**Kick-off memo: indoor delivery robot**

Hotels and hospitals keep asking our dealers for a robot that takes small goods to a room or ward by itself, so that night staff can stay at the desk. We will build 3,000 a year. Dealers will ask about €9,000, so the factory cost must stay near €3,200.

**Goods.** Two separately locked compartments, each for 20 litres and 10 kg. Each opens by itself within 3 seconds, takes no floor space from the guest as it does so, and stays locked if power fails. Half a litre of spilled drink must stay inside. A trapped hand may feel 100 N at most.

**Size.** At most 570 mm long, 460 wide and 1,100 high, before decoration. It must turn round within a 700 mm circle in a lift. Two people lift it into a van, so 55 kg empty at most.

**Driving.** 1.2 m/s, fully loaded ramps of 7 degrees, and lift sills of 10 mm. It stops from full speed within 0.5 m on the level and holds on the ramp without power. People need a stop control at the front and at the back, and staff must be able to push a stopped robot aside.

**Power.** 9 hours of work, then a recharge within 5 hours, unattended, on our existing dock. The dock charges a 24 V battery at 5 A through two level contacts, one above the other, 22 mm apart and centred 172 mm above the floor.

**Guests and staff.** They choose a destination or confirm a delivery standing up, on a screen. The first customer is a harbour hotel and wants a nautical touch that is seen across the lobby.

**Service.** Dealers' technicians change the battery and boards on site with hand tools.

Processes and suppliers are open.

# The design

**What the lift, the ramp and the guest ask**

My mass budget is 43 kg empty. Adding up the pieces gives nearer 47 kg, so I size for 67 kg loaded, or 657 N. On 7 degrees that pulls back with 80 N. Accelerating at 0.5 m/s² adds 34 N and rolling at 3% adds 20 N. With 140 mm wheels, 134 N × 0.07 m / 2 is 4.7 N m per wheel. Holding asks 80 × 0.07 / 2 = 2.8 N m.

**1. Stack the compartments**

Side by side, two mouths of 268 mm make 536 mm, over the 460 limit. Stacked, they stand on shelves 300 and 657 mm up. Each is a moulded ABS liner of 22.5 litres behind a 268 × 194 opening. Its floor falls half a degree to the back behind a 34 mm sill, high enough for about 3.6 litres of spill while the robot stands on the level. A stop with only the drink aboard sets that height: 114 N of braking on 460 N of robot tilts the spill by 14 degrees. An 18 mm sill would then keep only 18 × 76 / 2 × 268 mm³ = 0.18 litres; this one keeps 34 × 142 / 2 × 268 mm³ = 0.65 litres. Half a litre also reaches the joint between liner and front panel, so a ring of soft closed-cell foam, 3 mm thick and pressed to 2 mm, seals it.

**2. Let the doors pass each other**

A side-hinged door would swing at least 268 mm into the corridor. An upper door that slid up by 265 mm would reach 1,187 mm above the floor. So the doors work like a sash window: the upper one slides down in front of the lower, and the lower one, set back 18 mm, slides up behind the upper. The lower door's edge then clears its opening by 8 mm.

- Each door runs on miniature profile rails on both sides, rated 2.55 kN, which keep it level although only one side is driven.
- A worm gear motor turns a 20-tooth, module 1.5 pinion on a steel rack: 0.65 N m / 0.015 m = 43 N, against about 21 N of door. A spur gear motor would need a separate lock; the worm holds without power.
- 80 rpm gives 125 mm/s, so 265 mm takes 2.1 s.

**3. Put the motors inside the wheels**

Two driven wheels at mid-length let the robot turn about its own middle. The battery belongs low between them. That leaves 28 mm between the pack and each wheel arm, too little for a geared motor in line with the axle. So I use direct-drive hub motors, rated 5 N m against the 4.7 needed. The 230 N on each wheel falls between two 6003 bearings. Each motor's lead leaves through a hollow C45 axle, and a spring-applied brake of 4 N m sits on the arm.

**4. Stand the load on the braked wheels**

With six rigid wheels, a front castor on a 10 mm sill lifts the middle by 5 mm and the drive wheels spin. Springs strong enough for 230 N a wheel when loaded would push 460 N when empty, which is the whole robot, and the castors would float. So:

- Each wheel sits on a trailing arm that bears on a stiff rubber buffer over the axle.
- A light spring, 83 N × 57 / 95 = 50 N at the wheel, only makes it follow a hollow, by 12 mm.
- Four bought sprung castors take about 50 N each, which leaves about 460 N on the drive wheels.
- The wheel stands 57 mm outboard of its buffer, a twist of 13 N m. Two bushes 18 mm apart take it with about 730 N each, or 5 N/mm².

Both brakes give 8 / 0.07 = 114 N, or 1.7 m/s². That stops 1.2 m/s in 0.42 m and asks a friction of 114 / 460 = 0.25, or more as weight shifts onto the front castors.

**5. Leave a slot for the lidar**

One lidar set into the deck looks out between base and cabinet. Four 20 mm posts carry the cabinet inside a neck behind it. A depth camera in the same slot looks for drops and low things. The robot reverses only to dock, so the back has ultrasonic sensors and a rubber safety edge.

**6. Spend moulds and dies where shape or looks ask for them**

The cost aim decides this. At 3,000 a year, moulds pay for the ABS covers, which need bosses, ribs and hidden fixings. Over twenty flat and bent metal pieces stay laser-cut, without press tools. The side skin, wheel arm, hub and castor bridge each serve two places.

**7. Screen and hat**

A 10.1-inch touch screen lies on a shallow ramp about 950 mm up. Behind it sits a white felt sailor's cap, 98 mm tall, glued on and left off for other sites.

**8. Power, stops and leads**

- 24 V × 20 Ah is 480 Wh. At 47 W that is 10 hours, or 9 with a reserve.
- Two nickel-plated brass strips meet the dock. 20 Ah at 5 A takes 4 hours. The computers take 18 W / 24 V = 0.75 A of that, which makes it 20 / 4.25 = 4.7 hours, and the slow end of the charge comes on top.
- Both stop buttons sit in one loop that removes wheel torque and drops the brakes. Once both are let go again, a flush button 830 mm up lifts the brakes while someone pushes.
- The loom rises at the back, behind the lidar's view. Service loops let the front shell come 260 mm off while plugged in.

**How the pieces are made**

- *Injection moulded:* ABS covers, doors and liners; PC light lenses; TPE lower rims; nylon charging block. Each ABS piece draws along one line.
- *Laser-cut, bent where needed:* S235 bottom plate (3 mm); S355 castor bridges; DC01 side frames, door yokes and battery lid (2 mm); aluminium shelves (2 mm), deck and cabinet floor (4 mm). Bend radius equals thickness, and clinch nuts serve where no spanner reaches.
- *Die-cast and turned:* hubs and hub covers, A380, with bearing seats finished in one chucking.
- *Milled or turned:* 6061 wheel arms; posts; C45 axles and pivot bar.
- *Others:* sintered pinions, moulded rubber tyres, die-cut seals and pads, blocked felt.
- *Bought:* motor stators and magnet rings, brakes, bearings, castors, rails, gear motors, battery, computers, wheel driver, sensors, screen, switches.

**Order of assembly**

1. Build each hub motor, clamp it to its arm, and put both arms on the pivot bar.
2. Fit guide posts, arms and springs to the bottom plate; then the battery lid and the castor bridges with their electronics.
3. Press the deck down against the springs (130 N) and screw it. Fit the base cover, the battery from below, and the shells.
4. Bolt on the cabinet floor, then the frame with its rails and door motors.
5. Hang the lower door, set each rack and pinion, then hang the upper door. Add the top cap, side skins, liners, back plate and rear skin.

For service, four screws release the battery downward, with the robot on a stand. The driver and power board lie behind the base shells, the door board behind the rear skin.

**Check against the brief**

- Compartments: met, 22.5 litres. The 10 kg load is to be tested.
- Opening: met, 2.1 s, within the robot's own outline. Locked without power: met.
- Spill: to be tested. Nose down on the ramp the sill holds 34 × 298 / 2 × 268 mm³ = 1.36 litres, and in a stop 0.65 litres. Both sums take the drink as settled; in a stop it first runs forward and may splash over the sill. The foam ring's tightness is to be tested too.
- Trapped hand: the motor is limited to 55 N and a falling door adds about 20 N. To be tested.
- Size: met, 510 × 410 × 963 mm over button and safety edge. Turning circle: met, 592 mm.
- Mass: about 47 kg by estimate; to be weighed.
- Speed: asks 164 rpm; whether the motor reaches it under load at 24 V has to be had from its supplier. Ramp: the torque suffices, 100 × 0.07 / 2 = 3.5 of 5 N m at a steady climb; the 4.7 for speeding up leaves a thin margin; grip is to be tested.
- 10 mm sills: to be tested.
- Stop in 0.5 m: 0.42 m by calculation, which leaves the brakes 0.08 / 1.2 = 0.07 s to close. Their data must confirm that; to be tested.
- Holding on the ramp: met by torque, 2.8 of 4 N m. Grip, expected down to a friction of 0.3, is to be tested.
- Running time and recharge: 9 and at least 4.7 hours by calculation; to be tested. If the charge runs past 5 hours, the screen computer must sleep on the dock. Dock contacts: met in place, 22 mm apart and centred 172 mm up; the safety edge stands 2 mm further back, so the dock's reach past it has to be checked.
- Stop controls: missed. The rear button is 590 mm up, where IEC 60204-1 asks at least 600, and must rise by 10 mm. The front button is only 161 mm up. It must move up beside the screen, within a standing guest's reach; its room under the cap has to be worked out.
- Pushing aside: met with the main switch on, charge in the battery and both stop buttons let go; missed with a stop button latched or a flat battery, since the brakes then cannot be lifted. They must get a mechanical hand release, with a self-returning lever at the back; its room has to be worked out.
- Screen: met, about 950 mm up. Nautical touch: the cap is 98 mm tall; its sight across the lobby is to be tested.
- Service with hand tools: to be tested.
- Cost: not costed; it has to be worked out against the €3,200 before moulds are ordered. Laser-cut sheet, shared pieces and bought castors serve it.

**Weak spots**

- The footprint is small for the height. When empty, a push of about 42 N at the top may lift a castor. A leaning guest could tip it over, so castors and drive wheels must stand further apart. The 60 mm in length and 50 mm in width that the brief leaves raise that push only to about 42 × 198 / 168 = 50 N, which a lean can exceed. So ballast must go in low down, for which 55 − 47 = 8 kg are left, and the buyer has to be asked for a larger footprint; his answer isn't in yet. With that ballast the loaded robot needs 1.2² / 2 × 75 / 114 = 0.47 m to stop, which leaves the brakes hardly any time to close, so their size has to be worked out again. A lean has to be tested before release.
- Down the ramp, only 114 − 80 = 34 N is left to brake with, which means 1.4 m from full speed. So the robot halves its speed on slopes.
- Freeing goods without power means taking off the rear skin and drawing out the back plate with both liners.

The model that follows doesn't have the higher stop buttons, the brakes' hand release, the wider stance or the ballast called for above, and they hold up its release.

design.py (build123d, millimetres) builds the pieces and their assembly, and ends with product, the parts list, where each made piece names the folder of its shop programs. Part 1 of 4:

FILE: design.py
"""Indoor delivery robot: a two-tier cabinet with sliding doors on a differential-drive base. The front is -y."""
import math
from functools import cache

from build123d import *


# ---- Walls, bosses and holes
WALL, DRAFT, SEAM = 3, 1, 0.5  # ABS covers
BOSS_D, PILOT_D, BOSS_DRAFT = 7, 2.8, 0.6  # for ST3.5 tapping screws
RIB_T, RIB_H = 1.8, 6
WELL_D = 10  # screw wells
SHEET, PLATE, DECK_T = 2, 3, 4
CLEAR = {3: 3.4, 3.5: 3.9, 4: 4.5, 5: 5.5, 6: 6.6, 8: 9}  # ISO 273 medium
PITCH = {3: 0.5, 4: 0.7, 5: 0.8, 6: 1, 8: 1.25}  # ISO 261 coarse
CLINCH = {3: 4.2, 4: 5.4, 5: 6.4}  # holes for self-clinching nuts and standoffs
WASHER = (7, 3.2, 0.5)  # ISO 7089 M3

# ---- Base shell
BASE_W, BASE_L, BASE_R = 410, 490, 72
BASE_Z0, FOOT_Z, WAIST_Z, BASE_Z1 = 38, 40.5, 115, 222
TUCK, FOOT_R, WAIST_R, SHOULDER_R = 7, 10, 700, 12
BASE_TAPER = 1.5  # draft of each half's flanks
FOOT_INSET, SHOULDER_INSET = 12, 7  # where the turned-in edges end
LIGHT_X0, LIGHT_X1, LIGHT_Z, LIGHT_H, LENS_T = 71, 195, 171, 19, 2
LIGHT_SLANT, LIGHT_TIP_R, LIGHT_HEEL_R = (13, 5), 4, 11  # of the inner and the outer end
STOP_Z, STOP_WELL_D, STOP_WELL_DEEP, STOP_BLEND, STOP_HOLE = 161, 44, 14, 4, 22.3  # IEC 60947-5-1 panel hole
SONAR_X, SONAR_Z, SONAR_D = 13, 202, 14
REAR_SONAR_X, DOCK_EYE_D, DOCK_EYE_CASE = 102, 10, (24, 18, 8)
EDGE_Z, EDGE_H, EDGE_T, EDGE_WRAP, EDGE_LEAD_X, EDGE_LEAD_D = 65, 20, 13, 40, -54, 6  # the safety edge is the base's hindmost point
PORT_X, PORT_Z, PORT_W, PORT_H = 144, 58, 28, 7
RIM_Z, RIM_INSET = 26, 13
RIM_LUGS, RIM_SLEEVE_D = [(55, 218), (176, 90)], 6  # sleeves take the screws' load off the soft lugs
LED_X, LED_Y, LED_BOARD, LED_HOLES = 120, -222, (96, 50), 40
CHARGE_Z, CHARGE_BLOCK, STRIP, STRIP_PITCH, STRIP_HOLES = 172, (140, 44), (124, 10), 22, 60
STRIP_T, SLEEVE_D, SLEEVE_HOLE = 4, 5, 5.3  # a brass sleeve carries each terminal's current and clamp load through the plastic
RING_D, RING_T, RING_NECK, RING_BARREL, RING_L = 5.7, 0.75, 5, 3.3, 15  # crimp terminal
FAN_X, FAN_Z, FAN_HOLES, FAN_BOSS = -102, 170, 32, 10
SWITCH_X, SWITCH_HOLE, SWITCH_PANEL = 102, 23, 2  # its wings snap behind 0.8 to 2.5 mm
HOOK_Y, HOOK_L, HOOK_LEG, HOOK_STUD, HOOK_SLOT = 25, 40, 32, (20, 12), 8
BRACKET_W, BRACKET_Y, BRACKET_FOOT = 84, 228, (25, 214)
BRACKET_HOLES = [(x, z) for x in (-32, 32) for z in (72, 120)]

# ---- Lidar slot and collar
COVER_Z, NECK_Z = 220, 244
NECK_W, NECK_L, NECK_Y, NECK_R = 280, 340, 58, 30
COVER_SCREW = (170, 130)
LIDAR_Y, LIDAR_W, LIDAR_H, LIDAR_HOLES, LIDAR_PLATE_SCREW = -185, 62, 47, 46, (40, 20)
LIDAR_WINDOW = (LIDAR_W + 2, LIDAR_W + 2, 9)
DEPTH_CAMERA, DEPTH_CAMERA_Y, DEPTH_CAMERA_HOLES, DEPTH_SOCKET_D = (90, 16, 10), -230, 70, 7  # it looks out above the lidar's beam, which is 232 high
COLLAR_W, COLLAR_L, COLLAR_R, COLLAR_Z0, COLLAR_Z1, COLLAR_EDGE, COLLAR_HEM = 402, 486, 67, 247, 277, 6, 2
COLLAR_SCREW = (190, 140)

# ---- Cabinet skin
CAB_W, CAB_L, CAB_R = 392, 476, 60
CAP_Z0, CAP_Z1, CAP_EDGE = 924, 945, 5
FASCIA_Y, DOOR_EDGE_Y, DOOR_SETBACK = -198, -200, 18
UPPER_DOOR_Z, LOWER_DOOR_Z = (553, 922), (280, 575)
SLOT_W = 8
RAMP_Y, RAMP_SLOPE, RAMP_W, RAMP_L, RAMP_R, RAMP_FLANK, RAMP_BLEND = -222, 2.5, 256, 412, 40, 25, 24
SCREEN_V, SCREEN, CAMERA_V, CAMERA_D = 185, (224, 126), 25, 14  # V: along the ramp from its foot
SCREEN_WINDOW = (SCREEN[0] + 2, SCREEN[1] + 2, 3)
SCREEN_CASE, SCREEN_T, SCREEN_SCREW, GASKET_T = (240, 144), 7, (100, 80), 1
CAP_SCREW = (130, 150)
SKIN_RIBS, SKIN_BOSS_Y = range(-180, 181, 60), (-120, 0, 120)
SKIN_BOSS_D, SKIN_PILOT_D, SKIN_FLOOR = 5.8, 2.4, 0.7 * WALL  # for ST2.9 screws; a boss wall of 0.6 skins leaves no sink mark
HANGER_Z, LONG_HANGER_Y, SHORT_HANGER_Y = (308, 600, 898), -132, -28  # the middle hanger ends behind the doors' arms
HANGERS = list(zip((LONG_HANGER_Y, SHORT_HANGER_Y, LONG_HANGER_Y), HANGER_Z))
HANGER_H, HANGER_HEAD, HANGER_NECK, HANGER_PLAY, HANGER_SLIDE = 16, (5, 12), 6, 0.4, 10
RELEASE_Z, RELEASE_D, RELEASE_HOLE = 830, 19, 19.2  # under the thumb of whoever pushes the robot
REAR_SCREWS = [(x, z) for x in (-118, 118) for z in (292, 600, 902)]
REAR_STOP_Z, REAR_STOP_WELL, SPEAKER_X, SPEAKER_HOLES = 590, (60, 18), -72, 42
HAT_V, HAT_D0, HAT_D1, HAT_H, CROWN_D, CROWN_H, FELT = 368, 176, 204, 70, 168, 98, 2

# ---- Chassis
BOTTOM_Z, DECK_Z, FLOOR_Z = 45, 197, 248  # undersides
CHASSIS_Z, FRAME_Z = BOTTOM_Z + PLATE, FLOOR_Z + DECK_T
CHASSIS_INSET = 16
CASTOR_AT, CASTOR_H, CASTOR_D, CASTOR_W, CASTOR_TRAIL, CASTOR_HOLES, CASTOR_ROOM = (124, 168), 98, 75, 25, 20, 48, 60
BRIDGE_W, BRIDGE_L, BRIDGE_SEAT, BRIDGE_SCREW, TRAY_L = 320, 72, 50, (28, 25), 80
TRAY_Z = CASTOR_H + PLATE + DECK_T
UNIT_HOLES, DRIVER_HOLES, MODULE_HOLES = (120, 66), (120, 36), 66
BASE_POST_AT, BASE_POST_D, BASE_POST_L = (78, CASTOR_AT[1]), 16, DECK_Z - TRAY_Z
BODY_POSTS = [(x, y) for x in (-120, 120) for y in (-85, 150)]
BODY_POST_D, BODY_POST_L = 20, FLOOR_Z - DECK_Z - DECK_T
POST_THREAD, POST_DRILL, LEAD_IN = 15, 19, 0.5
SHORT_THREAD = (8, 10)  # blind M4 holes: tapped, drilled
LOOM_X, LOOM_Y, GROMMET_D = 60, 212, 20
BATTERY, BATTERY_Y, BATTERY_SOCKET, HATCH = (130, 164, 100), 22, (56.5, 60), (140, 168, 3)
BATTERY_FOOT, LID_SCREW, HATCH_SCREW, TONGUE_W = 103, (41, 95), (20, 95), 70
PAD, PAD_T, PAD_GAP, PAD_R = (90, 110), 6, 4, 4
LID_Z = BOTTOM_Z + BATTERY[2] + PAD_GAP + SHEET
COMPUTER, COMPUTER_HOLES, LUG_T = (100, 120, 34), (80, 132), 2.5
POWER_BOARD, BOARD_T, STANDOFF_H = (130, 76), 1.6, 8

# ---- Hub motors, z outward from the tyre's middle
TRACK, TYRE_D, TYRE_W = 320, 140, 44
AXLE_Z = TYRE_D / 2
HUB_D, HUB_BORE, HUB_Z0, HUB_Z1, HUB_WEB = 120, 108, -18, 22, 3.5
HUB_SCREW_R, HUB_SCREWS, HUB_THREAD, HUB_DRILL = 57, 6, 8, 10
COVER_T, SPIGOT_D, SPIGOT_H, CAST_STOCK = 4, HUB_BORE - 0.06, 2, 0.5
BEARING_BORE, BEARING_D, BEARING_W, BEARING_Z = 17, 35, 10, (-21, 8)  # ISO 15, size 6003
BEARING_SEAT_D, BEARING_BOSS_R, BEARING_RELIEF_R = 34.98, 21.5, 15  # N7 for the turning outer rings
MAGNET_W, MAGNET_BORE, STATOR_D, STATOR_W, STATOR_BORE, STATOR_TEETH = 24, 97, 96, 20, 20, 18
AXLE_END, AXLE_SHOULDER, AXLE_NECK, AXLE_TIP, AXLE_COLLAR_D, STATOR_SEAT_Z = -66, -42, -25, 17.5, 22, -1
AXLE_D, AXLE_FLATS, AXLE_BORE, AXLE_BORE_DEEP, LEAD_HOLE_D, LEAD_HOLE_Z = 16, 12, 8, 61, 7, -6.5
AXLE_SEAT_D, AXLE_STATOR_D = 16.99, 20.03  # g6, so that the standing inner rings slide on by hand; p6 for the stator
KEY_W, KEY_L, KEY_Z, KEY_FLOOR = 6, 14, -1, 6.5  # DIN 6885 A
END_FLOAT = 0.3  # of the axle between the inner rings, so that the cover cannot preload the pair
BRAKE_D, BRAKE_BACK, BRAKE_HOLES, BRAKE_DISC = 84, 10, 76, (60, 3)
BRAKE_HEX, NOSE_Z = 26, -31  # the cover's hexagon turns the brake's disc

# ---- Suspension
ARM_L, PIVOT_BAR, PIVOT_SCREW_X, SWING = 95, (20, 30), (40, 80), (-7.5, 2)  # trailing arms: the wheels drop 12.5 and rise 3.3
PIVOT_Z = CHASSIS_Z + PIVOT_BAR[1] / 2
CARRIER_W, CARRIER_H, CARRIER_L, CARRIER_EYE = 25, 35, 151, 12  # flat bar; the eye's middle from its end and underside
CARRIER_X, CARRIER_TOP = TRACK / 2 + AXLE_SHOULDER - CARRIER_W / 2, CARRIER_H - CARRIER_EYE
BELLY_H, SPRING_ARM = 2, 57  # from the pivot
GUIDE_D, GUIDE_L, GUIDE_SLOT = 10, DECK_Z - CHASSIS_Z, (18, 12)  # the post guides the spring only
GUIDES = [(s * CARRIER_X, SPRING_ARM - ARM_L) for s in (-1, 1)]
GROOVE_W, GROOVE_H = AXLE_D + 0.4, AXLE_Z + AXLE_FLATS / 2 - PIVOT_Z
CLAMP_L, CLAMP_T, CLAMP_HOLES = 46, 8, 28  # screws at 5 N m
BUSH_BORE, BUSH_D, BUSH_L, BUSH_FLANGE = 15, 17, 9, (23, 1)  # ISO 3547
JOURNAL_D, JOURNAL_L, PIVOT_WASHER = BUSH_BORE - 0.04, CARRIER_W + 2 * BUSH_FLANGE[1] + 0.3, (20, 6.4, 1.5)
PIVOT_SHOULDER = CARRIER_X - CARRIER_W / 2 - BUSH_FLANGE[1]
PIVOT_END = PIVOT_SHOULDER + JOURNAL_L
SPRING_D, SPRING_WIRE, SPRING_COILS, SPRING_FREE = 21, 2.2, 16, 148  # 83 N as fitted, 50 N at the wheel: it follows a hollow in the floor
SPRING_L = DECK_Z - PIVOT_Z - CARRIER_TOP
RUBBER_BORE, STOP_RING_D, STOP_RING_T, BUMP_D, BUMP_L = 9.6, 22, 8, 15, 109  # stretched onto the posts, they end the swing
RIDE_BUFFER, RIDE_X, RIDE_STUD, RIDE_SQUEEZE = (25, 15), 103, 10, 0.5  # over each axle, so that the load stands on the braked wheels
BUFFER_POSTS, BUFFER_POST_Z = [(s * RIDE_X, 0) for s in (-1, 1)], PIVOT_Z + CARRIER_TOP + RIDE_BUFFER[1] - RIDE_SQUEEZE
BUFFER_POST_L = DECK_Z - BUFFER_POST_Z

# ---- Cabinet frame
FRAME_X, FRAME_Y0, FRAME_Y1, FLANGE = 150, -192, 200, 22
FLANGE_HOLE = 13  # from the heel of a flange
FOOT_SCREW_Y, BACK_SCREW_Z, SHELF_SCREW_Y, FASCIA_SCREW_X = (-135, 20, 150), (332, 624, 874), (-140, 160), (-110, 110)
FRAME_WINDOWS = [(62, 440, 216, 200), (85, 602, 170, 40), (57, 783, 206, 204), (-131, 783, 66, 204)]  # y, z, length, height
SHELF_Z, SHELF_Y0, SHELF_Y1, SHELF_LIP, LIP_HOLE = (300, 657, 930), -185, 192, 21, 14
FASCIA_WELL = (9, SHELF_Y0 - FASCIA_Y - SHEET)  # behind the shut doors
BACK_Z = (282, 920)
MOUTH_W, MOUTH_H, MOUTH_R, LINER_SCREW, LINER_PILOT = 268, 228, 18, (95, 80), 8.5  # 22.5 litres
LINER_GASKET = (2, 3)  # thickness as pressed and as cut
LINER_Y = FASCIA_Y + WALL + LINER_GASKET[0]
LINER_L = FRAME_Y1 - LINER_Y
LINER_TILT, LINER_LIFT, SILL_H = DRAFT + 0.5, 6, 34  # the floors fall toward the back, behind a sill that keeps half a litre in during a stop
LINER_Z = [z + LINER_LIFT + WALL + MOUTH_H / 2 for z in SHELF_Z[:2]]
LINER_FOOT, LINER_FOOT_X = (2.4, 36), (-90, 0, 90)  # the mouth stands on the shelf, not in the fascia
CUSHION, CUSHION_AT, SPRUE_STUB = (200, 40, 6), 190, (6, 3)
DOOR_BOARD, DOOR_BOARD_HOLES, DOOR_BOARD_AT = (120, 70), (110, 60), (0, 690)
MOTOR_GROMMET, MOTOR_GROMMET_D = (72, 590), 30  # the plugs pass through it
HEAD_UNIT_Y, HEAD_UNIT_HOLES, AERIAL_X = 120, 124, 180

# ---- Door drives
DOOR_TRAVEL, LOW_Z, STAY_Z = 265, 345, 850
HIGH_Z = LOW_Z + DOOR_TRAVEL
LOWER_RAIL_Y, UPPER_RAIL_Y = -180, -76
RAIL_PITCH, GUIDE_H, CARRIAGE_L, CARRIAGE_HOLES, CARRIAGE_THREAD = 20, 10, 40, (16, 15), 3  # MGN9H
RAIL_L, RAIL_Z, LONG_RAIL_L, LONG_RAIL_Z = 304, (LOW_Z + HIGH_Z) / 2, 544, (LOW_Z + STAY_Z) / 2
RAIL_SCREWS = [(y, z + s * v) for y, z, steps in ((LOWER_RAIL_Y, RAIL_Z, (40, 120)), (UPPER_RAIL_Y, LONG_RAIL_Z, (80, 160, 240))) for v in steps for s in (-1, 1)]
DOOR_RIBS = range(-120, 121, 40)  # upright, so that goods slide along them
YOKE_H, YOKE_SCREW, YOKE_CORNER, UPPER_BOSS, LOWER_BOSS = 50, (136, 16), 22, 8, 10
BLOCK_T, BLOCK_WEB, BLOCK_RIB, BLOCK_HOLES, BLOCK_LEAD = 20, 3.5, 10, 34, 1.5
LOWER_ARM_X = FRAME_X + GUIDE_H
UPPER_ARM_X = LOWER_ARM_X + BLOCK_T
SLOT_L, LONG_SLOT_L = [top - LOW_Z + YOKE_H + 6 for top in (HIGH_Z, STAY_Z)]
SEAL, SLIT_W = (BLOCK_T + SLOT_W + 6, LONG_SLOT_L + 12, 3), SHEET + 1
MODULE, TEETH, PRESSURE_ANGLE, BACKLASH, PINION_W, PINION_Y, PINION_PLAY = 1.5, 20, 20, 0.25, 8, -128, 0.04
PINION_R, TOOTH_PITCH = MODULE * TEETH / 2, MODULE * math.pi
RACK_L, RACK_H, RACK_W, RACK_GAPS, RACK_HOLE, RACK_HOLES = 349, 18, 6, 74, 9.5, 28
RACK_SCREW_Z = {-1: [LOW_Z + s * RACK_HOLES / 2 for s in (-1, 1)], 1: [z + RACK_HOLES / 2 for z in (HIGH_Z, STAY_Z)]}
RACK_X, RACK_FOOT = LOWER_ARM_X - RACK_W / 2, {-1: LOW_Z - YOKE_H / 2, 1: HIGH_Z - YOKE_H / 2}
RACK_THREADS = sorted({z - RACK_FOOT[s] for s in (-1, 1) for z in RACK_SCREW_Z[s]})
RACK_GUIDE_D, RACK_GUIDE_L, RACK_GUIDE_Z, RACK_PLAY = 8, 7, {-1: (380, 664), 1: (664, 895)}, 0.3
RACK_GUIDE_OFF = PINION_R + RACK_H - MODULE + RACK_PLAY + RACK_GUIDE_D / 2
LOWER_RACK_Y, UPPER_RACK_Y = PINION_Y - PINION_R - RACK_HOLE, PINION_Y + PINION_R + RACK_HOLE
MOTOR_HOLES, MOTOR_SHAFT, MOTOR_FLAT = [(x, y) for x in (-35, 13) for y in (-15, 15)], 8, 7
BUFFER_D, SENSOR_HOLE, SENSOR_LEAD, SENSOR_GROMMET_D = 12, 14, 16, 9
BUFFER_Z = {s: (LOW_Z - (CARRIAGE_L + BUFFER_D) / 2, top + (CARRIAGE_L + BUFFER_D) / 2) for s, top in ((-1, HIGH_Z), (1, STAY_Z))}
SHUT_WITHIN = 3  # a door reads shut only where no finger fits
SENSOR_Z = {-1: (LOW_Z, STAY_Z + YOKE_H / 2 - SHUT_WITHIN), 1: (LOW_Z - YOKE_H / 2 + SHUT_WITHIN, HIGH_Z)}

# ---- Plugs on the boards
POWER_PLUGS = {"battery": (-45, -24), "drives": (45, -24), "switch": (52, 4), "coil": (18, 4), "front stop": (2, 4), "right light": (-18, 4), "left light": (-32, 4),
               "converter": (-50, 4), "enable": (32, 4), "left brake": (-8, 16), "right brake": (4, 16), "rear stop": (44, 27), "doors": (24, 27), "charge": (0, 27), "fan": (-40, 27),
               "release": (56, 17), "edge": (12, 27)}
MAIN_FUSE_AT = (-10, -25)
DOOR_PLUGS = {"power": (24, 25), "upper motor": (2, 25), "lower motor": (-22, 25), "serial": (-52, -6),
              "upper open": (-24, -27), "upper shut": (-8, -27), "lower shut": (8, -27), "lower open": (24, -27)}

SIDES = (-1, 1)
UP, DOWN, FRONT, BACK = (0, 0, 1), (0, 0, -1), (0, -1, 0), (0, 1, 0)
ON, UNDER = (Align.CENTER, Align.CENTER, Align.MIN), (Align.CENTER, Align.CENTER, Align.MAX)
RAMP = Pos(0, RAMP_Y, CAP_Z1) * Rot(RAMP_SLOPE, 0, 0)


# ======== Shared features

def tan(degrees):
    return math.tan(math.radians(degrees))


def four(x, y):
    return [(a * x, b * y) for a in SIDES for b in SIDES]


def grid(x, y):
    return four(x / 2, y / 2)


def facing(way, *point):
    """A place at the point, its z along the way."""
    return Plane(point, x_dir=UP if way[0] else (1, 0, 0), z_dir=way).location


def at(place, x=0, y=0, z=0):
    return tuple((place * Pos(x, y, z)).position)


def upright(y):
    """The plane across the robot at y, drawn in x and z; it extrudes toward the front."""
    return Plane.XZ.offset(-y)


def turned(*outline):
    """A solid of revolution about z from (radius, z) corners."""
    with BuildPart() as part:
        with BuildSketch(Plane.XZ):
            Polygon(*outline, align=None)
        revolve(axis=Axis.Z)
    return part.part


def tube(outside, bore, length):
    with BuildPart() as part:
        with BuildSketch():
            Circle(outside / 2)
            Circle(bore / 2, mode=Mode.SUBTRACT)
        extrude(amount=length)
    return part.part


def bent(thickness, *middle):
    """Section of a bent sheet along its middle line; the inside radius is one thickness."""
    points = [Vector(*p) for p in middle]
    normals = [(b - a).normalized().cross(Vector(UP)) for a, b in zip(points, points[1:])]
    corners = list(zip(normals[:1] + normals, normals + normals[-1:]))
    flank = {s: [p + (m + n) * (s * thickness / 2 / (1 + m.dot(n))) for p, (m, n) in zip(points, corners)] for s in SIDES}
    with BuildSketch() as section:
        Polygon(*flank[1], *flank[-1][::-1], align=None)
        for s in SIDES:
            for corner, (m, n) in zip(flank[s][1:-1], corners[1:-1]):
                fillet(section.vertices().sort_by_distance(corner)[0], thickness * (2 if s * m.cross(n).Z > 0 else 1))
    return section.sketch


@cache
def boss(length):
    """A screw boss with its seat at the origin and its root at -z."""
    pilot, root, lean = PILOT_D / 2 + 0.05, length + 1, tan(BOSS_DRAFT)
    return turned((BOSS_D / 2, 0), (BOSS_D / 2 + root * lean, -root), (pilot - root * lean, -root), (pilot, 0))


@cache
def well(d, depth, grow=0):
    """A drafted well sunk from z = 0; grown by a wall, the cup that holds it."""
    top = -1 if grow else 1
    return turned((0, top), (d / 2 + grow + (depth + top) * tan(2), top), (d / 2 + grow - grow * tan(2), -depth - grow), (0, -depth - grow))


def ribs(plane, wall_at, places, height, within):
    """Drafted ribs that stand inward from a wall at wall_at on the plane's x, and run along its normal."""
    root, tip = wall_at + math.copysign(1, wall_at), wall_at - math.copysign(height, wall_at)
    thin = RIB_T / 2 - (height + 1) * tan(DRAFT)
    with BuildPart() as part:
        with BuildSketch(plane):
            with Locations([(0, p) for p in places]):
                Polygon(*[(root, -RIB_T / 2), (root, RIB_T / 2), (tip, thin), (tip, -thin)][::1 if wall_at > 0 else -1], align=None)
        extrude(amount=CAP_Z1, both=True)
        add(within, mode=Mode.INTERSECT)
    return part.part


def tapped(thread, deep=POST_THREAD, drilled=POST_DRILL):
    """A blind tapped hole, sunk from z = 0."""
    core = round(thread - PITCH[thread], 1) / 2
    return turned((0, 0), (thread / 2, 0), (thread / 2, -deep), (core, -deep), (core, -drilled), (0, -drilled - 0.6 * core))


def post(d, length, thread):
    """A round post, tapped at both ends."""
    end = [(0, 0), (d / 2 - LEAD_IN, 0), (d / 2, LEAD_IN)]
    with BuildPart() as part:
        add(turned(*end, *[(r, length - z) for r, z in end[::-1]]))
        with Locations(facing(DOWN, 0, 0, 0), Pos(0, 0, length)):
            add(tapped(thread), mode=Mode.SUBTRACT)
    return part.part


# ======== Outer bodies, from which the covers are cut

BASE_CORNER = (BASE_W / 2 - BASE_R - (BASE_L / 2 - BASE_R) * tan(BASE_TAPER), BASE_R - BASE_L / 2)


@cache
def base_plan(inset):
    (x, y), r = BASE_CORNER, BASE_R - inset
    side, end = x - y * tan(BASE_TAPER) + r / math.cos(math.radians(BASE_TAPER)), BASE_L / 2 - inset
    corner = side - end * tan(BASE_TAPER)
    with BuildSketch() as plan:
        Polygon((side, 0), (corner, end), (-corner, end), (-side, 0), (-corner, -end), (corner, -end), align=None)
        fillet([v for v in plan.vertices() if abs(v.Y) > 1], r)
    return plan.sketch


@cache
def base_body(inset=0):
    """The front half of the base: a shoulder above, tucked in below the waist."""
    x, y = BASE_CORNER
    z0, z1, r = BASE_Z0 + inset, BASE_Z1 - inset, BASE_R - inset
    with BuildSketch() as section:
        Polygon((0, z0), (r - TUCK, z0), (r, WAIST_Z), (r, z1), (0, z1), align=None)
        for z, radius in ((z0, FOOT_R), (WAIST_Z, WAIST_R), (z1, SHOULDER_R)):
            fillet(section.vertices().sort_by_distance((r, z, 0))[0], radius - inset)
    front, corner = Plane((x, y, 0), FRONT, (-1, 0, 0)) * section.sketch, Axis((x, y, 0), UP)
    with BuildPart() as body:
        extrude(front, x)
        revolve(front, corner, 90 - BASE_TAPER)
        extrude(front.rotate(corner, 90 - BASE_TAPER), -BASE_L / 2)
        with BuildSketch(Plane.XY.offset(z0)):
            Polygon((0, y), (x, y), (x + 200 * tan(BASE_TAPER), y + 200), (0, y + 200), align=None)
        extrude(amount=z1 - z0)
        split(bisect_by=Plane.XZ)
        mirror(about=Plane.YZ)
    return body.part


def base_prism(inset, z0, z1):
    with BuildPart() as prism:
        extrude(Plane.XY.offset(z0) * base_plan(inset), z1 - z0)
    return prism.part


def cabinet_body(inset, z0, z1):
    with BuildPart() as body:
        with BuildSketch(Plane.XY.offset(z0)):
            RectangleRounded(CAB_W - 2 * inset, CAB_L - 2 * inset, CAB_R - inset)
        extrude(amount=z1 - z0)
    return body.part


def pad_body(width, length, radius, z0, z1, edge, inset=0, taper=DRAFT):
    """A drafted, round-cornered block with a rounded top edge."""
    with BuildPart() as body:
        with BuildSketch(Plane.XY.offset(z0)):
            RectangleRounded(width - 2 * inset, length - 2 * inset, radius - inset)
        extrude(amount=z1 - z0 - inset, taper=taper)
        if edge:
            fillet(body.faces().sort_by(Axis.Z)[-1].edges(), edge - inset)
    return body.part


def collar_body(inset=0):
    return pad_body(COLLAR_W, COLLAR_L, COLLAR_R, COLLAR_Z0, COLLAR_Z1, COLLAR_EDGE, inset)


def liner_body(inset=0):
    """A drafted tub along z that leans toward its floor at +y; mouth and back stay square to z."""
    with BuildPart() as body:
        add(pad_body(MOUTH_W + 2 * WALL, MOUTH_H + 2 * WALL, MOUTH_R + WALL, -4, LINER_L + 8, 0, inset), rotation=(-LINER_TILT, 0, 0))
        Box(CAB_W, CAB_W, LINER_L - inset, align=ON, mode=Mode.INTERSECT)
        fillet(body.faces().sort_by(Axis.Z)[-1].edges(), 10 - inset)
    return body.part


def cover_body(inset=0):
    with BuildPart() as body:
        add(base_prism(SHOULDER_INSET + SEAM + inset, COVER_Z - WALL, COVER_Z - min(inset, WALL / 2)))
        with Locations((0, NECK_Y)):
            add(neck_body(inset))
    return body.part


def neck_body(inset=0):
    return pad_body(NECK_W, NECK_L, NECK_R, COVER_Z - WALL, NECK_Z, 4, inset, 2)


@cache
def cap_body(inset=0):
    """The flat top, with the screen's ramp rising out of it toward the back."""
    rise = 24
    spread = 2 * (rise / tan(RAMP_FLANK) - inset * tan(RAMP_FLANK / 2))
    with BuildPart() as body:
        with Locations(RAMP * Pos(0, RAMP_L / 2 - RAMP_R, -inset)):
            add(pad_body(RAMP_W + spread, RAMP_L + 2 * RAMP_R + spread, RAMP_R + spread / 2, -rise, 0, RAMP_BLEND - inset, taper=90 - RAMP_FLANK))
        add(cabinet_body(CAP_EDGE + 1, CAP_Z0 + 5, CAP_Z1 + rise), mode=Mode.INTERSECT)
        add(pad_body(CAB_W, CAB_L, CAB_R, CAP_Z0, CAP_Z1, CAP_EDGE, inset))
    return body.part


def window(outline, grow):
    """An opening through the front of the base, drafted so that it widens inward."""
    with BuildPart() as tool:
        with BuildSketch(upright(BASE_CORNER[1] - 6)):
            add(outline)
            offset(amount=grow + BASE_R * tan(DRAFT))
        extrude(amount=BASE_R, taper=DRAFT)
    return tool.part


@cache
def light_window(grow=0):
    """An eye: its inner end points down, its outer end up."""
    low, high = LIGHT_Z - LIGHT_H / 2, LIGHT_Z + LIGHT_H / 2
    corners = [(LIGHT_X0, low), (LIGHT_X1 - LIGHT_SLANT[1], low), (LIGHT_X1, high), (LIGHT_X0 + LIGHT_SLANT[0], high)]
    with BuildSketch() as eye:
        Polygon(*corners, align=None)
        for corner, radius in zip(corners, 2 * (LIGHT_TIP_R, LIGHT_HEEL_R)):
            fillet(eye.vertices().sort_by_distance(corner)[0], radius)
    return window(eye.sketch, grow)


def port_window(grow=0):
    with BuildSketch() as port:
        with Locations((PORT_X, PORT_Z)):
            SlotOverall(PORT_W, PORT_H)
    return window(port.sketch, grow)


def skin_patch(outline, outer, inner):
    with BuildPart() as patch:
        add(outline)
        add(base_body(outer), mode=Mode.INTERSECT)
        add(base_body(inner), mode=Mode.SUBTRACT)
    return patch.part


# ======== Base covers

@cache
def half_shell():
    with BuildPart() as shell:
        with Locations([facing(BACK, x, -BRACKET_Y, z) for x, z in BRACKET_HOLES]):
            add(boss(BASE_L / 2 - BRACKET_Y))
        add(base_body(WALL / 2), mode=Mode.INTERSECT)
        add(base_body() - base_body(WALL))
        add(base_prism(SHOULDER_INSET, DECK_Z, NECK_Z), mode=Mode.SUBTRACT)
        add(base_prism(FOOT_INSET, RIM_Z, CHASSIS_Z + 5), mode=Mode.SUBTRACT)
        split(bisect_by=Plane.XY.offset(FOOT_Z))
        split(bisect_by=upright(-SEAM / 2))
    return shell.part


FRONT_WELL = facing(FRONT, 0, -BASE_L / 2, STOP_Z)
LED_SCREWS = [(s * LED_X, LIGHT_Z + k * LED_HOLES / 2) for s in SIDES for k in SIDES]


def make_front_shell():
    with BuildPart() as shell:
        add(half_shell())
        add([light_window(), light_window().mirror(Plane.YZ), port_window()], mode=Mode.SUBTRACT)
        with Locations(FRONT_WELL):
            add(well(STOP_WELL_D, STOP_WELL_DEEP, WALL))
            add(well(STOP_WELL_D, STOP_WELL_DEEP), mode=Mode.SUBTRACT)
            Hole(STOP_HOLE / 2, STOP_WELL_DEEP + WALL)
        fillet(shell.edges().filter_by(GeomType.CIRCLE).group_by(Axis.Y)[0].sort_by_distance(at(FRONT_WELL))[0], STOP_BLEND)
        with Locations([facing(FRONT, s * SONAR_X, -BASE_L / 2, SONAR_Z) for s in SIDES]):
            Hole(SONAR_D / 2, WALL)
        with Locations([facing(BACK, x, LED_Y - BOARD_T, z) for x, z in LED_SCREWS]):
            add(boss(BASE_L / 2 - WALL + LED_Y - BOARD_T))
    return shell.part


def make_rear_shell():  # vent and the holes for switch, sensors and terminals
    with BuildPart() as shell:
        add(half_shell(), rotation=(0, 0, 180))
        with Locations([facing(FRONT, FAN_X + x, BASE_L / 2 - WALL - FAN_BOSS, FAN_Z + z) for x, z in grid(FAN_HOLES, FAN_HOLES)]):
            add(boss(FAN_BOSS))
        with BuildSketch(upright(BASE_L / 2)):
            for row in range(-2, 3):
                with Locations((FAN_X, FAN_Z + 7 * row)):
                    SlotOverall(20 if abs(row) == 2 else 36, 4)
            with Locations((SWITCH_X, FAN_Z)):
                Circle(SWITCH_HOLE / 2)
            with Locations([(s * REAR_SONAR_X, SONAR_Z) for s in SIDES]), GridLocations(2 * SONAR_X, 0, 2, 1):
                Circle(SONAR_D / 2)
            with Locations((0, SONAR_Z)):
                Circle(DOCK_EYE_D / 2)
            for x, z in grid(STRIP_HOLES, STRIP_PITCH):
                with Locations((x, CHARGE_Z - z)):
                    Circle((SLEEVE_HOLE if x * z > 0 else CLEAR[3]) / 2)
        extrude(amount=WALL, mode=Mode.SUBTRACT)
        with Locations(facing(BACK, EDGE_LEAD_X, BASE_L / 2, EDGE_Z)):
            Hole(EDGE_LEAD_D / 2, TUCK + WALL)
        with Locations(facing(FRONT, SWITCH_X, BASE_L / 2 - WALL, FAN_Z)):
            add(well(SWITCH_HOLE + 7, WALL - SWITCH_PANEL), mode=Mode.SUBTRACT)
    return shell.part


def light_lens(side):
    with BuildPart() as lens:
        add(skin_patch(light_window(-0.3), 0, WALL + LENS_T))
        add(skin_patch(light_window(3), WALL, WALL + LENS_T))  # flange
        add(skin_patch(light_window(-0.3 - LENS_T), LENS_T, 2 * WALL), mode=Mode.SUBTRACT)
        if side < 0:
            mirror(about=Plane.YZ, mode=Mode.REPLACE)
    return lens.part


def make_left_light_lens():
    return light_lens(-1)


def make_right_light_lens():
    return light_lens(1)


def make_port_plug():
    with BuildPart() as plug:
        add(skin_patch(port_window(), -1, WALL + 1))
        add(skin_patch(port_window(1), -1, 0))
        add(skin_patch(port_window(0.6), WALL, WALL + 1))  # bead
    return plug.part


def make_lower_rim():
    with BuildPart() as rim:
        with BuildSketch(Plane.XY.offset(BOTTOM_Z)):  # lugs
            for (x, y), along in zip(RIM_LUGS, (FRONT, (1, 0))):
                with Locations((x + 12 * along[0], -y + 12 * along[1])):
                    SlotOverall(42, 18, rotation=90 * along[1])
            mirror(about=Plane.YZ)
            add(base_plan(RIM_INSET + 1), mode=Mode.INTERSECT)
            with Locations([(s * x, -y) for x, y in RIM_LUGS for s in SIDES]):
                Circle(RIM_SLEEVE_D / 2 - 0.2, mode=Mode.SUBTRACT)
        extrude(amount=-WALL)
        add(base_prism(RIM_INSET, RIM_Z, BOTTOM_Z) - base_prism(RIM_INSET + WALL, RIM_Z, BOTTOM_Z))
        split(bisect_by=upright(-SEAM / 2))
    return rim.part


COVER_WELLS = [Pos(x, y, COVER_Z) for x, y in four(*COVER_SCREW)]
COVER_WELL_DEEP = COVER_Z - DECK_Z - DECK_T - SHEET


def make_base_cover():
    with BuildPart() as cover:
        add(cover_body())
        with Locations((0, NECK_Y)):
            add(neck_body(WALL), mode=Mode.SUBTRACT)
        with Locations(COVER_WELLS):
            add(well(WELL_D, COVER_WELL_DEEP, SHEET))
            add(well(WELL_D, COVER_WELL_DEEP), mode=Mode.SUBTRACT)
            Hole(CLEAR[4] / 2)
        with BuildSketch(Plane.XY.offset(NECK_Z)):
            with Locations((0, LIDAR_Y)):
                RectangleRounded(*LIDAR_WINDOW)
            with Locations(*BODY_POSTS):
                Circle(BODY_POST_D / 2 + 1)
            with Locations((-LOOM_X, LOOM_Y), (LOOM_X, LOOM_Y)):
                Circle(GROMMET_D / 2 - 1)
        extrude(amount=COVER_Z - WALL - NECK_Z, mode=Mode.SUBTRACT)
    return cover.part


def make_charging_block():
    with BuildPart() as block:
        add(pad_body(*CHARGE_BLOCK, 10, 0, WALL, 1))
        with BuildSketch(Plane.XY.offset(WALL)):
            with GridLocations(0, STRIP_PITCH, 1, 2):
                SlotOverall(STRIP[0] + 0.6, STRIP[1] + 0.6)
        extrude(amount=-1, mode=Mode.SUBTRACT)
        for x, y in grid(STRIP_HOLES, STRIP_PITCH):
            with Locations((x, y)):
                Hole((SLEEVE_HOLE if x * y > 0 else CLEAR[3]) / 2)
    return block.part


def make_charging_strip():
    with BuildPart() as strip:
        with BuildSketch():
            SlotOverall(*STRIP)
        extrude(amount=STRIP_T)
        with GridLocations(STRIP_HOLES, 0, 2, 1):
            Hole(3 / 2)
    return strip.part


# ======== Chassis

PACK = Pos(0, BATTERY_Y)
PIVOT_SCREWS = [(s * x, -ARM_L) for s in SIDES for x in PIVOT_SCREW_X]


def make_bottom_plate():
    with BuildPart() as plate:
        with BuildSketch():
            add(base_plan(CHASSIS_INSET))
            with Locations(four(CASTOR_AT[0] + CASTOR_ROOM, CASTOR_AT[1] + CASTOR_ROOM)):  # the castors swing here
                RectangleRounded(4 * CASTOR_ROOM, 4 * CASTOR_ROOM, CASTOR_ROOM - 5, mode=Mode.SUBTRACT)
            with GridLocations(TRACK + TYRE_W, 0, 2, 1):  # wheel arches
                RectangleRounded(2 * TYRE_W + 12, TYRE_D + 10, 6, mode=Mode.SUBTRACT)
            with GridLocations(TRACK, 0, 2, 1):  # room for the brakes
                RectangleRounded(4 - 2 * AXLE_SHOULDER, BRAKE_D + 8, 4, mode=Mode.SUBTRACT)
            with Locations([(s * CARRIER_X, -CLAMP_L / 2 - 4) for s in SIDES]):  # the arms dip through
                RectangleRounded(CARRIER_W + 6, CARRIER_L - CARRIER_EYE - ARM_L + CLAMP_L / 2 + 10, 3, align=(Align.CENTER, Align.MIN), mode=Mode.SUBTRACT)
            with Locations(PACK):  # the battery comes out here
                RectangleRounded(*HATCH, mode=Mode.SUBTRACT)
        extrude(amount=PLATE)
        with Locations(GUIDES + PIVOT_SCREWS):
            Hole(CLEAR[6] / 2)
        with GridLocations(0, 2 * CASTOR_AT[1], 1, 2), Locations(four(*BRIDGE_SCREW)):
            Hole(CLEAR[5] / 2)
        with Locations(four(*BRACKET_FOOT) + [at(PACK, *p) for p in four(*LID_SCREW) + four(*HATCH_SCREW)]):
            Hole(CLEAR[4] / 2)
        with Locations([p for lug in RIM_LUGS for p in four(*lug)]):
            Hole(CLINCH[4] / 2)
    return plate.part


def make_castor_bridge():
    low, high = PLATE / 2, CASTOR_H - CHASSIS_Z + PLATE / 2
    half = [(BRIDGE_SEAT, low), (BRIDGE_SEAT, high), (BRIDGE_W / 2, high)]
    with BuildPart() as bridge:
        extrude(Plane.XZ * bent(PLATE, *[(-x, z) for x, z in half[::-1]], *half), BRIDGE_L / 2, both=True)
        with GridLocations(2 * CASTOR_AT[0], 0, 2, 1), Locations(grid(CASTOR_HOLES, CASTOR_HOLES)):
            Hole(CLINCH[5] / 2)
        with Locations(four(*BRIDGE_SCREW)):
            Hole(CLINCH[5] / 2)
        with GridLocations(2 * BASE_POST_AT[0], 0, 2, 1):
            Hole(CLEAR[6] / 2)
    return bridge.part


def make_electronics_tray():
    with BuildPart() as tray:
        with BuildSketch():
            RectangleRounded(BRIDGE_W, TRAY_L, 6)
        extrude(amount=DECK_T)
        with GridLocations(2 * CASTOR_AT[0], 0, 2, 1):
            with Locations(grid(CASTOR_HOLES, CASTOR_HOLES)):  # room for the castors' nuts
                Hole(10 / 2)
            with GridLocations(0, MODULE_HOLES, 1, 2):
                Hole(3 / 2)
        with Locations(grid(*DRIVER_HOLES)):
            Hole(3 / 2)
        with Locations(grid(*UNIT_HOLES)):
            Hole(CLINCH[3] / 2)
        with GridLocations(2 * BASE_POST_AT[0], 0, 2, 1):
            Hole(CLEAR[6] / 2)
    return tray.part


def make_base_post():
    return post(BASE_POST_D, BASE_POST_L, 6)


def make_body_post():
    return post(BODY_POST_D, BODY_POST_L, 8)


def make_guide_post():
    return post(GUIDE_D, GUIDE_L, 6)


def make_buffer_post():
    return post(BODY_POST_D, BUFFER_POST_L, 6)


HOOK_X = BASE_W / 2 - BASE_R + (BASE_R - WALL) / math.cos(math.radians(BASE_TAPER)) - HOOK_Y * tan(BASE_TAPER)
HOOKS = {(s, end): Pos(s * HOOK_X, end * HOOK_Y, DECK_Z - SEAM) * Rot(0, 0, 90 * (1 - s) + s * end * BASE_TAPER) for end in SIDES for s in SIDES}
HOOK_STUDS = [at(place, -HOOK_STUD[0], -s * end * HOOK_STUD[1])[:2] for (s, end), place in HOOKS.items()]


def make_shell_hook():
    """Bonded inside a shell's flank, it slides under the deck and forks round a screw's head."""
    with BuildPart() as hook:
        extrude(Plane.XZ * bent(SHEET, (-HOOK_LEG, -SHEET / 2), (-SHEET / 2, -SHEET / 2), (-SHEET / 2, -HOOK_LEG)), HOOK_L / 2, both=True)
        with BuildSketch():
            with Locations((-HOOK_STUD[0], 0)), GridLocations(0, HOOK_L, 1, 2):
                SlotCenterToCenter(HOOK_L - 2 * HOOK_STUD[1] + 2, HOOK_SLOT, rotation=90)
        extrude(amount=-SHEET, mode=Mode.SUBTRACT)
        chamfer([e for e in hook.edges().filter_by(Axis.Z) if abs(e.center().X + HOOK_STUD[0]) < HOOK_SLOT and abs(e.center().Y) > HOOK_L / 2 - 1], 2)
    return hook.part


def make_lidar_plate():
    """The lidar comes out downward on this plate."""
    with BuildPart() as plate:
        with BuildSketch():
            RectangleRounded(2 * LIDAR_PLATE_SCREW[0] + 16, LIDAR_W, 6)
        extrude(amount=SHEET)
        Hole(GROMMET_D / 2)
        with Locations(grid(LIDAR_HOLES, LIDAR_HOLES)):
            Hole(CLEAR[3] / 2)
        with Locations(four(*LIDAR_PLATE_SCREW)):
            Hole(CLEAR[4] / 2)
    return plate.part


def make_deck():
    with BuildPart() as deck:
        with BuildSketch():
            add(base_plan(CHASSIS_INSET))
            with Locations((0, LIDAR_Y)):
                RectangleRounded(*LIDAR_WINDOW, mode=Mode.SUBTRACT)
        extrude(amount=DECK_T)
        with Locations(GUIDES + BUFFER_POSTS + four(*BASE_POST_AT)):
            Hole(CLEAR[6] / 2)
        with Locations(BODY_POSTS):
            Hole(CLEAR[8] / 2)
        with Locations((-LOOM_X, LOOM_Y), (LOOM_X, LOOM_Y)):
            Hole(GROMMET_D / 2)
        with Locations(four(*COVER_SCREW) + HOOK_STUDS + [(x, LIDAR_Y + y) for x, y in four(*LIDAR_PLATE_SCREW)]):
            Hole(4 / 2)
    return deck.part


def make_shell_bracket():
    top = BRACKET_HOLES[-1][1] + 8
    with BuildPart() as bracket:
        extrude(Plane.YZ * bent(SHEET, (FLANGE, SHEET / 2), (SHEET / 2, SHEET / 2), (SHEET / 2, top - CHASSIS_Z)), BRACKET_W / 2, both=True)
        with Locations([(s * BRACKET_FOOT[0], BRACKET_Y - BRACKET_FOOT[1]) for s in SIDES]):
            Hole(CLINCH[4] / 2)
        with Locations([facing(BACK, x, 0, z - CHASSIS_Z) for x, z in BRACKET_HOLES]):
            Hole(CLEAR[3.5] / 2)
    return bracket.part


def make_battery_tray():
    """Shuts the hatch from below, with a tongue at each end."""
    x, height = BATTERY[0] / 2 + SEAM + SHEET / 2, 36
    with BuildPart() as tray:
        extrude(Plane.XZ * bent(SHEET, (-x, height), (-x, SHEET / 2), (x, SHEET / 2), (x, height)), BATTERY[1] / 2, both=True)
        with BuildSketch():
            RectangleRounded(TONGUE_W, 2 * BATTERY_FOOT, 5)
        extrude(amount=SHEET)
        with Locations(four(*HATCH_SCREW)):
            Hole(CLEAR[4] / 2)
    return tray.part


def make_battery_lid():
    y, top = BATTERY[1] / 2 + SEAM + SHEET / 2, LID_Z - CHASSIS_Z - SHEET / 2
    half = [(y, top), (y, SHEET / 2), (BATTERY_FOOT, SHEET / 2)]
    with BuildPart() as lid:
        extrude(Plane.YZ * bent(SHEET, *[(-u, z) for u, z in half[::-1]], *half), COMPUTER[0] / 2, both=True)
        with Locations(four(*LID_SCREW) + four(*HATCH_SCREW)):
            Hole(CLINCH[4] / 2)
        with Locations(grid(*COMPUTER_HOLES)):
            Hole(CLINCH[3] / 2)
    return lid.part


def foam_pad(width, length, thickness):
    with BuildPart() as pad:
        with BuildSketch():
            RectangleRounded(width, length, PAD_R)
        extrude(amount=thickness)
    return pad.part


def make_battery_pad():
    return foam_pad(*PAD, PAD_T)


# ======== Suspension and hub motors

BRAKE_SEATS = [facing((s, 0, 0), s * CARRIER_W / 2, ARM_L + k * BRAKE_HOLES / 2, AXLE_Z - PIVOT_Z) for s in SIDES for k in SIDES]


def make_pivot_bar():
    """Bolted across the bottom plate, with a journal for an arm at each end."""
    with BuildPart() as bar:
        Box(2 * PIVOT_SHOULDER, *PIVOT_BAR)
        with Locations(facing((1, 0, 0), -PIVOT_END, 0, 0)):
            add(post(JOURNAL_D, 2 * PIVOT_END, 6))
        with Locations([facing(DOWN, x, 0, -PIVOT_BAR[1] / 2) for x, _ in PIVOT_SCREWS]):
            add(tapped(6), mode=Mode.SUBTRACT)
    return bar.part


def make_carrier():
    """A swing arm along y from its pivot: spring and buffer bear on its top, and the axle's groove lies below. It serves either side."""
    onward = (Align.CENTER, Align.MIN, Align.MAX)
    with BuildPart() as carrier:
        with Locations((0, -CARRIER_EYE, CARRIER_TOP)):
            Box(CARRIER_W, CARRIER_L, CARRIER_H, align=onward)
        with Locations((0, CARRIER_EYE, BELLY_H)):
            Box(CARRIER_W, CARRIER_L, CARRIER_H, align=onward, mode=Mode.SUBTRACT)
        with Locations((0, ARM_L, GROOVE_H)):
            Box(CARRIER_W, GROOVE_W, CARRIER_H, align=UNDER, mode=Mode.SUBTRACT)
        with BuildSketch():
            with Locations((0, SPRING_ARM)):
                SlotOverall(*GUIDE_SLOT, rotation=90)
        extrude(amount=CARRIER_TOP, mode=Mode.SUBTRACT)
        with Locations([facing((s, 0, 0), s * CARRIER_W / 2, 0, 0) for s in SIDES]):
            CounterSinkHole(BUSH_D / 2, BUSH_D / 2 + LEAD_IN, counter_sink_angle=90)
        with Locations((0, ARM_L)), GridLocations(0, CLAMP_HOLES, 1, 2):
            Hole(6 / 2)
        with Locations(BRAKE_SEATS):
            add(tapped(4, *SHORT_THREAD), mode=Mode.SUBTRACT)
    return carrier.part


def make_axle_clamp():
    with BuildPart() as clamp:
        with BuildSketch():
            RectangleRounded(CARRIER_W, CLAMP_L, 4)
        extrude(amount=CLAMP_T)
        with GridLocations(0, CLAMP_HOLES, 1, 2):
            Hole(CLEAR[6] / 2)
    return clamp.part


KEY_AT = Plane((0, -KEY_FLOOR, KEY_Z), UP, FRONT).location


def make_stator_key():
    with BuildPart() as key:
        with BuildSketch():
            SlotOverall(KEY_L, KEY_W)
        extrude(amount=KEY_W)
        chamfer(key.edges().filter_by(Plane.XY), 0.3)
    return key.part

def axle_outline():
    """(radius, z) from the clamped end to the tip. The stator is pressed against the collar."""
    end, seat, collar, stator = AXLE_D / 2, AXLE_SEAT_D / 2, AXLE_COLLAR_D / 2, AXLE_STATOR_D / 2
    z0, z1 = BEARING_Z[0] + BEARING_W, BEARING_Z[1] - END_FLOAT
    return [(end - LEAD_IN, AXLE_END), (end, AXLE_END + LEAD_IN), (end, AXLE_NECK), (seat, AXLE_NECK + 1), (seat, z0), (collar, z0), (collar, STATOR_SEAT_Z), (stator, STATOR_SEAT_Z),
            (stator, z1 - LEAD_IN), (stator - LEAD_IN, z1), (seat, z1), (seat, AXLE_TIP - LEAD_IN), (seat - LEAD_IN, AXLE_TIP)]


def make_axle():
    bore, floor = AXLE_BORE / 2, AXLE_END + AXLE_BORE_DEEP
    with BuildPart() as axle:
        add(turned((0, floor + 0.6 * bore), (bore, floor), (bore, AXLE_END + LEAD_IN), (bore + LEAD_IN, AXLE_END), *axle_outline(), (0, AXLE_TIP)))
        with BuildSketch(Plane.XY.offset(AXLE_END)):  # flats take the motor's torque
            with GridLocations(AXLE_FLATS + AXLE_D, 0, 2, 1):
                Rectangle(AXLE_D, AXLE_D)
        extrude(amount=AXLE_SHOULDER - AXLE_END, mode=Mode.SUBTRACT)
        with Locations(facing((1, 0, 0), 0, 0, LEAD_HOLE_Z)):
            add(turned((0, -0.3 * LEAD_HOLE_D), (LEAD_HOLE_D / 2, 0), (LEAD_HOLE_D / 2, AXLE_COLLAR_D), (0, AXLE_COLLAR_D)), mode=Mode.SUBTRACT)
        with BuildSketch(Plane(KEY_AT)):
            SlotOverall(KEY_L, KEY_W)
        extrude(amount=KEY_W, mode=Mode.SUBTRACT)
    return axle.part


def rim_radius(z):
    return HUB_D / 2 - (z - HUB_Z0) * tan(DRAFT)


def hub_casting():
    mouth, web, seat, floor = HUB_Z0 - CAST_STOCK, HUB_Z1 - HUB_WEB, BEARING_Z[1], BEARING_Z[1] + BEARING_W
    bore, pocket = HUB_BORE / 2 - 0.3, BEARING_D / 2 - 0.3
    with BuildPart() as casting:
        with BuildSketch(Plane.XZ) as section:
            Polygon((bore, mouth), (rim_radius(mouth), mouth), (rim_radius(HUB_Z1), HUB_Z1), (0, HUB_Z1), (0, floor + 1), (BEARING_RELIEF_R - 0.2, floor + 1),
                    (BEARING_RELIEF_R, floor - CAST_STOCK), (pocket - 0.5, floor - CAST_STOCK), (pocket, seat), (BEARING_BOSS_R, seat), (BEARING_BOSS_R + 0.6, web), (bore - 1, web), align=None)
            fillet([v for v in section.vertices() if v.X > BEARING_BOSS_R and v.Y >= web], 1.5)
        revolve(axis=Axis.Z)
    return casting.part


def seat_bore(d, mouth, floor, inside=0):
    """A bored seat with its lead-in; nothing is cut within the radius inside."""
    lead = math.copysign(LEAD_IN, floor - mouth)
    return turned((inside, mouth), (d / 2 + LEAD_IN, mouth), (d / 2, mouth + lead), (d / 2, floor), (inside, floor))


def make_hub():
    with BuildPart() as hub:
        add(hub_casting())
        split(bisect_by=Plane.XY.offset(HUB_Z0))
        add(seat_bore(HUB_BORE, HUB_Z0, MAGNET_W / 2, MAGNET_BORE / 2), mode=Mode.SUBTRACT)
        add(seat_bore(BEARING_SEAT_D, BEARING_Z[1], BEARING_Z[1] + BEARING_W), mode=Mode.SUBTRACT)
        with Locations((0, 0, HUB_Z0)), PolarLocations(HUB_SCREW_R, HUB_SCREWS):
            Hole(3 / 2, HUB_THREAD)
            Hole((3 - PITCH[3]) / 2, HUB_DRILL)
    return hub.part


def hub_cover_casting():
    back, face, top = HUB_Z0 - COVER_T, HUB_Z0 + CAST_STOCK, HUB_Z0 + SPIGOT_H
    floor, seat, nose = BEARING_Z[0], BEARING_Z[0] + BEARING_W, AXLE_NECK + 1
    spigot, pocket, hole = HUB_BORE / 2 + 0.4, BEARING_D / 2 - 0.3, BEARING_BORE / 2 + 0.8
    with BuildPart() as casting:
        add(turned((0, nose), (BEARING_BOSS_R - 2, nose), (BEARING_BOSS_R, back), (HUB_D / 2 - 0.2, back), (HUB_D / 2, face), (spigot + 0.1, face), (spigot, top), (spigot - 3, top),
                   (spigot - 3.5, HUB_Z0 + 0.5), (spigot - 4.6, HUB_Z0 - 0.5), (BEARING_BOSS_R + 1.5, HUB_Z0 - 0.5), (BEARING_BOSS_R + 0.4, HUB_Z0 + 0.5), (BEARING_BOSS_R, seat), (pocket, seat),
                   (pocket - 0.5, floor + CAST_STOCK), (BEARING_RELIEF_R, floor + CAST_STOCK), (BEARING_RELIEF_R - 0.2, floor - 0.6), (0, floor - 0.6)))
        with BuildSketch(Plane.XY.offset(nose)):
            RegularPolygon(BRAKE_HEX / 2, 6, major_radius=False)
        extrude(amount=NOSE_Z - nose, taper=DRAFT)
        add(turned((0, NOSE_Z), (hole, NOSE_Z), (hole + 0.6, floor), (0, floor)), mode=Mode.SUBTRACT)
    return casting.part


def make_hub_cover():
    spigot = SPIGOT_D / 2
    with BuildPart() as cover:
        add(hub_cover_casting())
        add(turned((HUB_D, HUB_Z0), (spigot, HUB_Z0), (spigot, HUB_Z0 + SPIGOT_H - LEAD_IN), (spigot - LEAD_IN, HUB_Z0 + SPIGOT_H), (HUB_D, HUB_Z0 + SPIGOT_H)), mode=Mode.SUBTRACT)
        add(seat_bore(BEARING_SEAT_D, BEARING_Z[0] + BEARING_W, BEARING_Z[0]), mode=Mode.SUBTRACT)
        with PolarLocations(HUB_SCREW_R, HUB_SCREWS):
            Hole(CLEAR[3] / 2)
    return cover.part


def make_tyre():
    half, tread = TYRE_W / 2, TYRE_D / 2
    with BuildPart() as tyre:
        with BuildSketch(Plane.XZ) as section:
            Polygon((rim_radius(HUB_Z0), HUB_Z0), (HUB_D / 2 + 2, -half), (tread, -half), (tread, half), (HUB_D / 2 + 2, half), (rim_radius(-HUB_Z0), -HUB_Z0), align=None)
            fillet(section.vertices().group_by(Axis.X)[-1], 7)
        revolve(axis=Axis.Z)
    return tyre.part


def make_spring():
    return tube(SPRING_D, SPRING_D - 2 * SPRING_WIRE, SPRING_L)


def make_stop_ring():
    return tube(STOP_RING_D, RUBBER_BORE, STOP_RING_T)


def make_bump_tube():
    return tube(BUMP_D, RUBBER_BORE, BUMP_L)


# ======== Cabinet frame

FOOT_SCREWS = [(s * (FRAME_X + FLANGE_HOLE), y) for s in SIDES for y in FOOT_SCREW_Y]
BACK_SCREWS = [(s * (FRAME_X + FLANGE_HOLE), z) for s in SIDES for z in BACK_SCREW_Z]
SIDE_SCREWS = [(s * (FRAME_X + FLANGE_HOLE), z) for s in SIDES for z in HANGER_Z]
SHELF_NUTS = [facing((-s, 0, 0), s * (FRAME_X - 2 * SHEET), y, -LIP_HOLE) for s in SIDES for y in SHELF_SCREW_Y]
FASCIA_NUTS = [facing(BACK, x, SHELF_Y0 + SHEET, -LIP_HOLE) for x in FASCIA_SCREW_X]
LINER_DROP = LINER_L * tan(LINER_TILT)
LINER_SEATS = [Pos(x, y + LINER_DROP, LINER_L) for x, y in four(*LINER_SCREW)]
LINER_SCREWS = [(x, z + v - LINER_DROP) for z in LINER_Z for x, v in four(*LINER_SCREW)]
DRIVE_RAIL_Y = {-1: LOWER_RAIL_Y, 1: UPPER_RAIL_Y}  # the left motor lifts the lower door, the right one the upper
SENSOR_Y = {-1: UPPER_RAIL_Y + 17, 1: LOWER_RACK_Y}  # each door is sensed on its idle side


def web_nuts(side):
    """(y, z) of the clinch nuts in a side frame's web, by thread."""
    return {3: RAIL_SCREWS + [(DRIVE_RAIL_Y[side], z) for z in BUFFER_Z[side]] + [(SENSOR_Y[side], z - SENSOR_HOLE) for z in SENSOR_Z[side]],
            4: [(PINION_Y + side * RACK_GUIDE_OFF, z) for z in RACK_GUIDE_Z[side]]}


def make_cabinet_floor():
    inset = WALL + 1
    with BuildPart() as floor:
        with BuildSketch():
            RectangleRounded(COLLAR_W - 2 * inset, COLLAR_L - 2 * inset, COLLAR_R - inset)
        extrude(amount=DECK_T)
        with Locations(BODY_POSTS):
            Hole(CLEAR[8] / 2)
        with Locations((-LOOM_X, LOOM_Y), (LOOM_X, LOOM_Y)):
            Hole(GROMMET_D / 2)
        with Locations(four(*COLLAR_SCREW)):
            Hole(CLEAR[3.5] / 2)
        with Locations(FOOT_SCREWS):
            Hole(CLINCH[5] / 2)
        with Locations((0, DEPTH_CAMERA_Y)):
            Hole(DEPTH_SOCKET_D / 2 + SEAM)
            with GridLocations(DEPTH_CAMERA_HOLES, 0, 2, 1):
                Hole(CLEAR[3] / 2)
    return floor.part
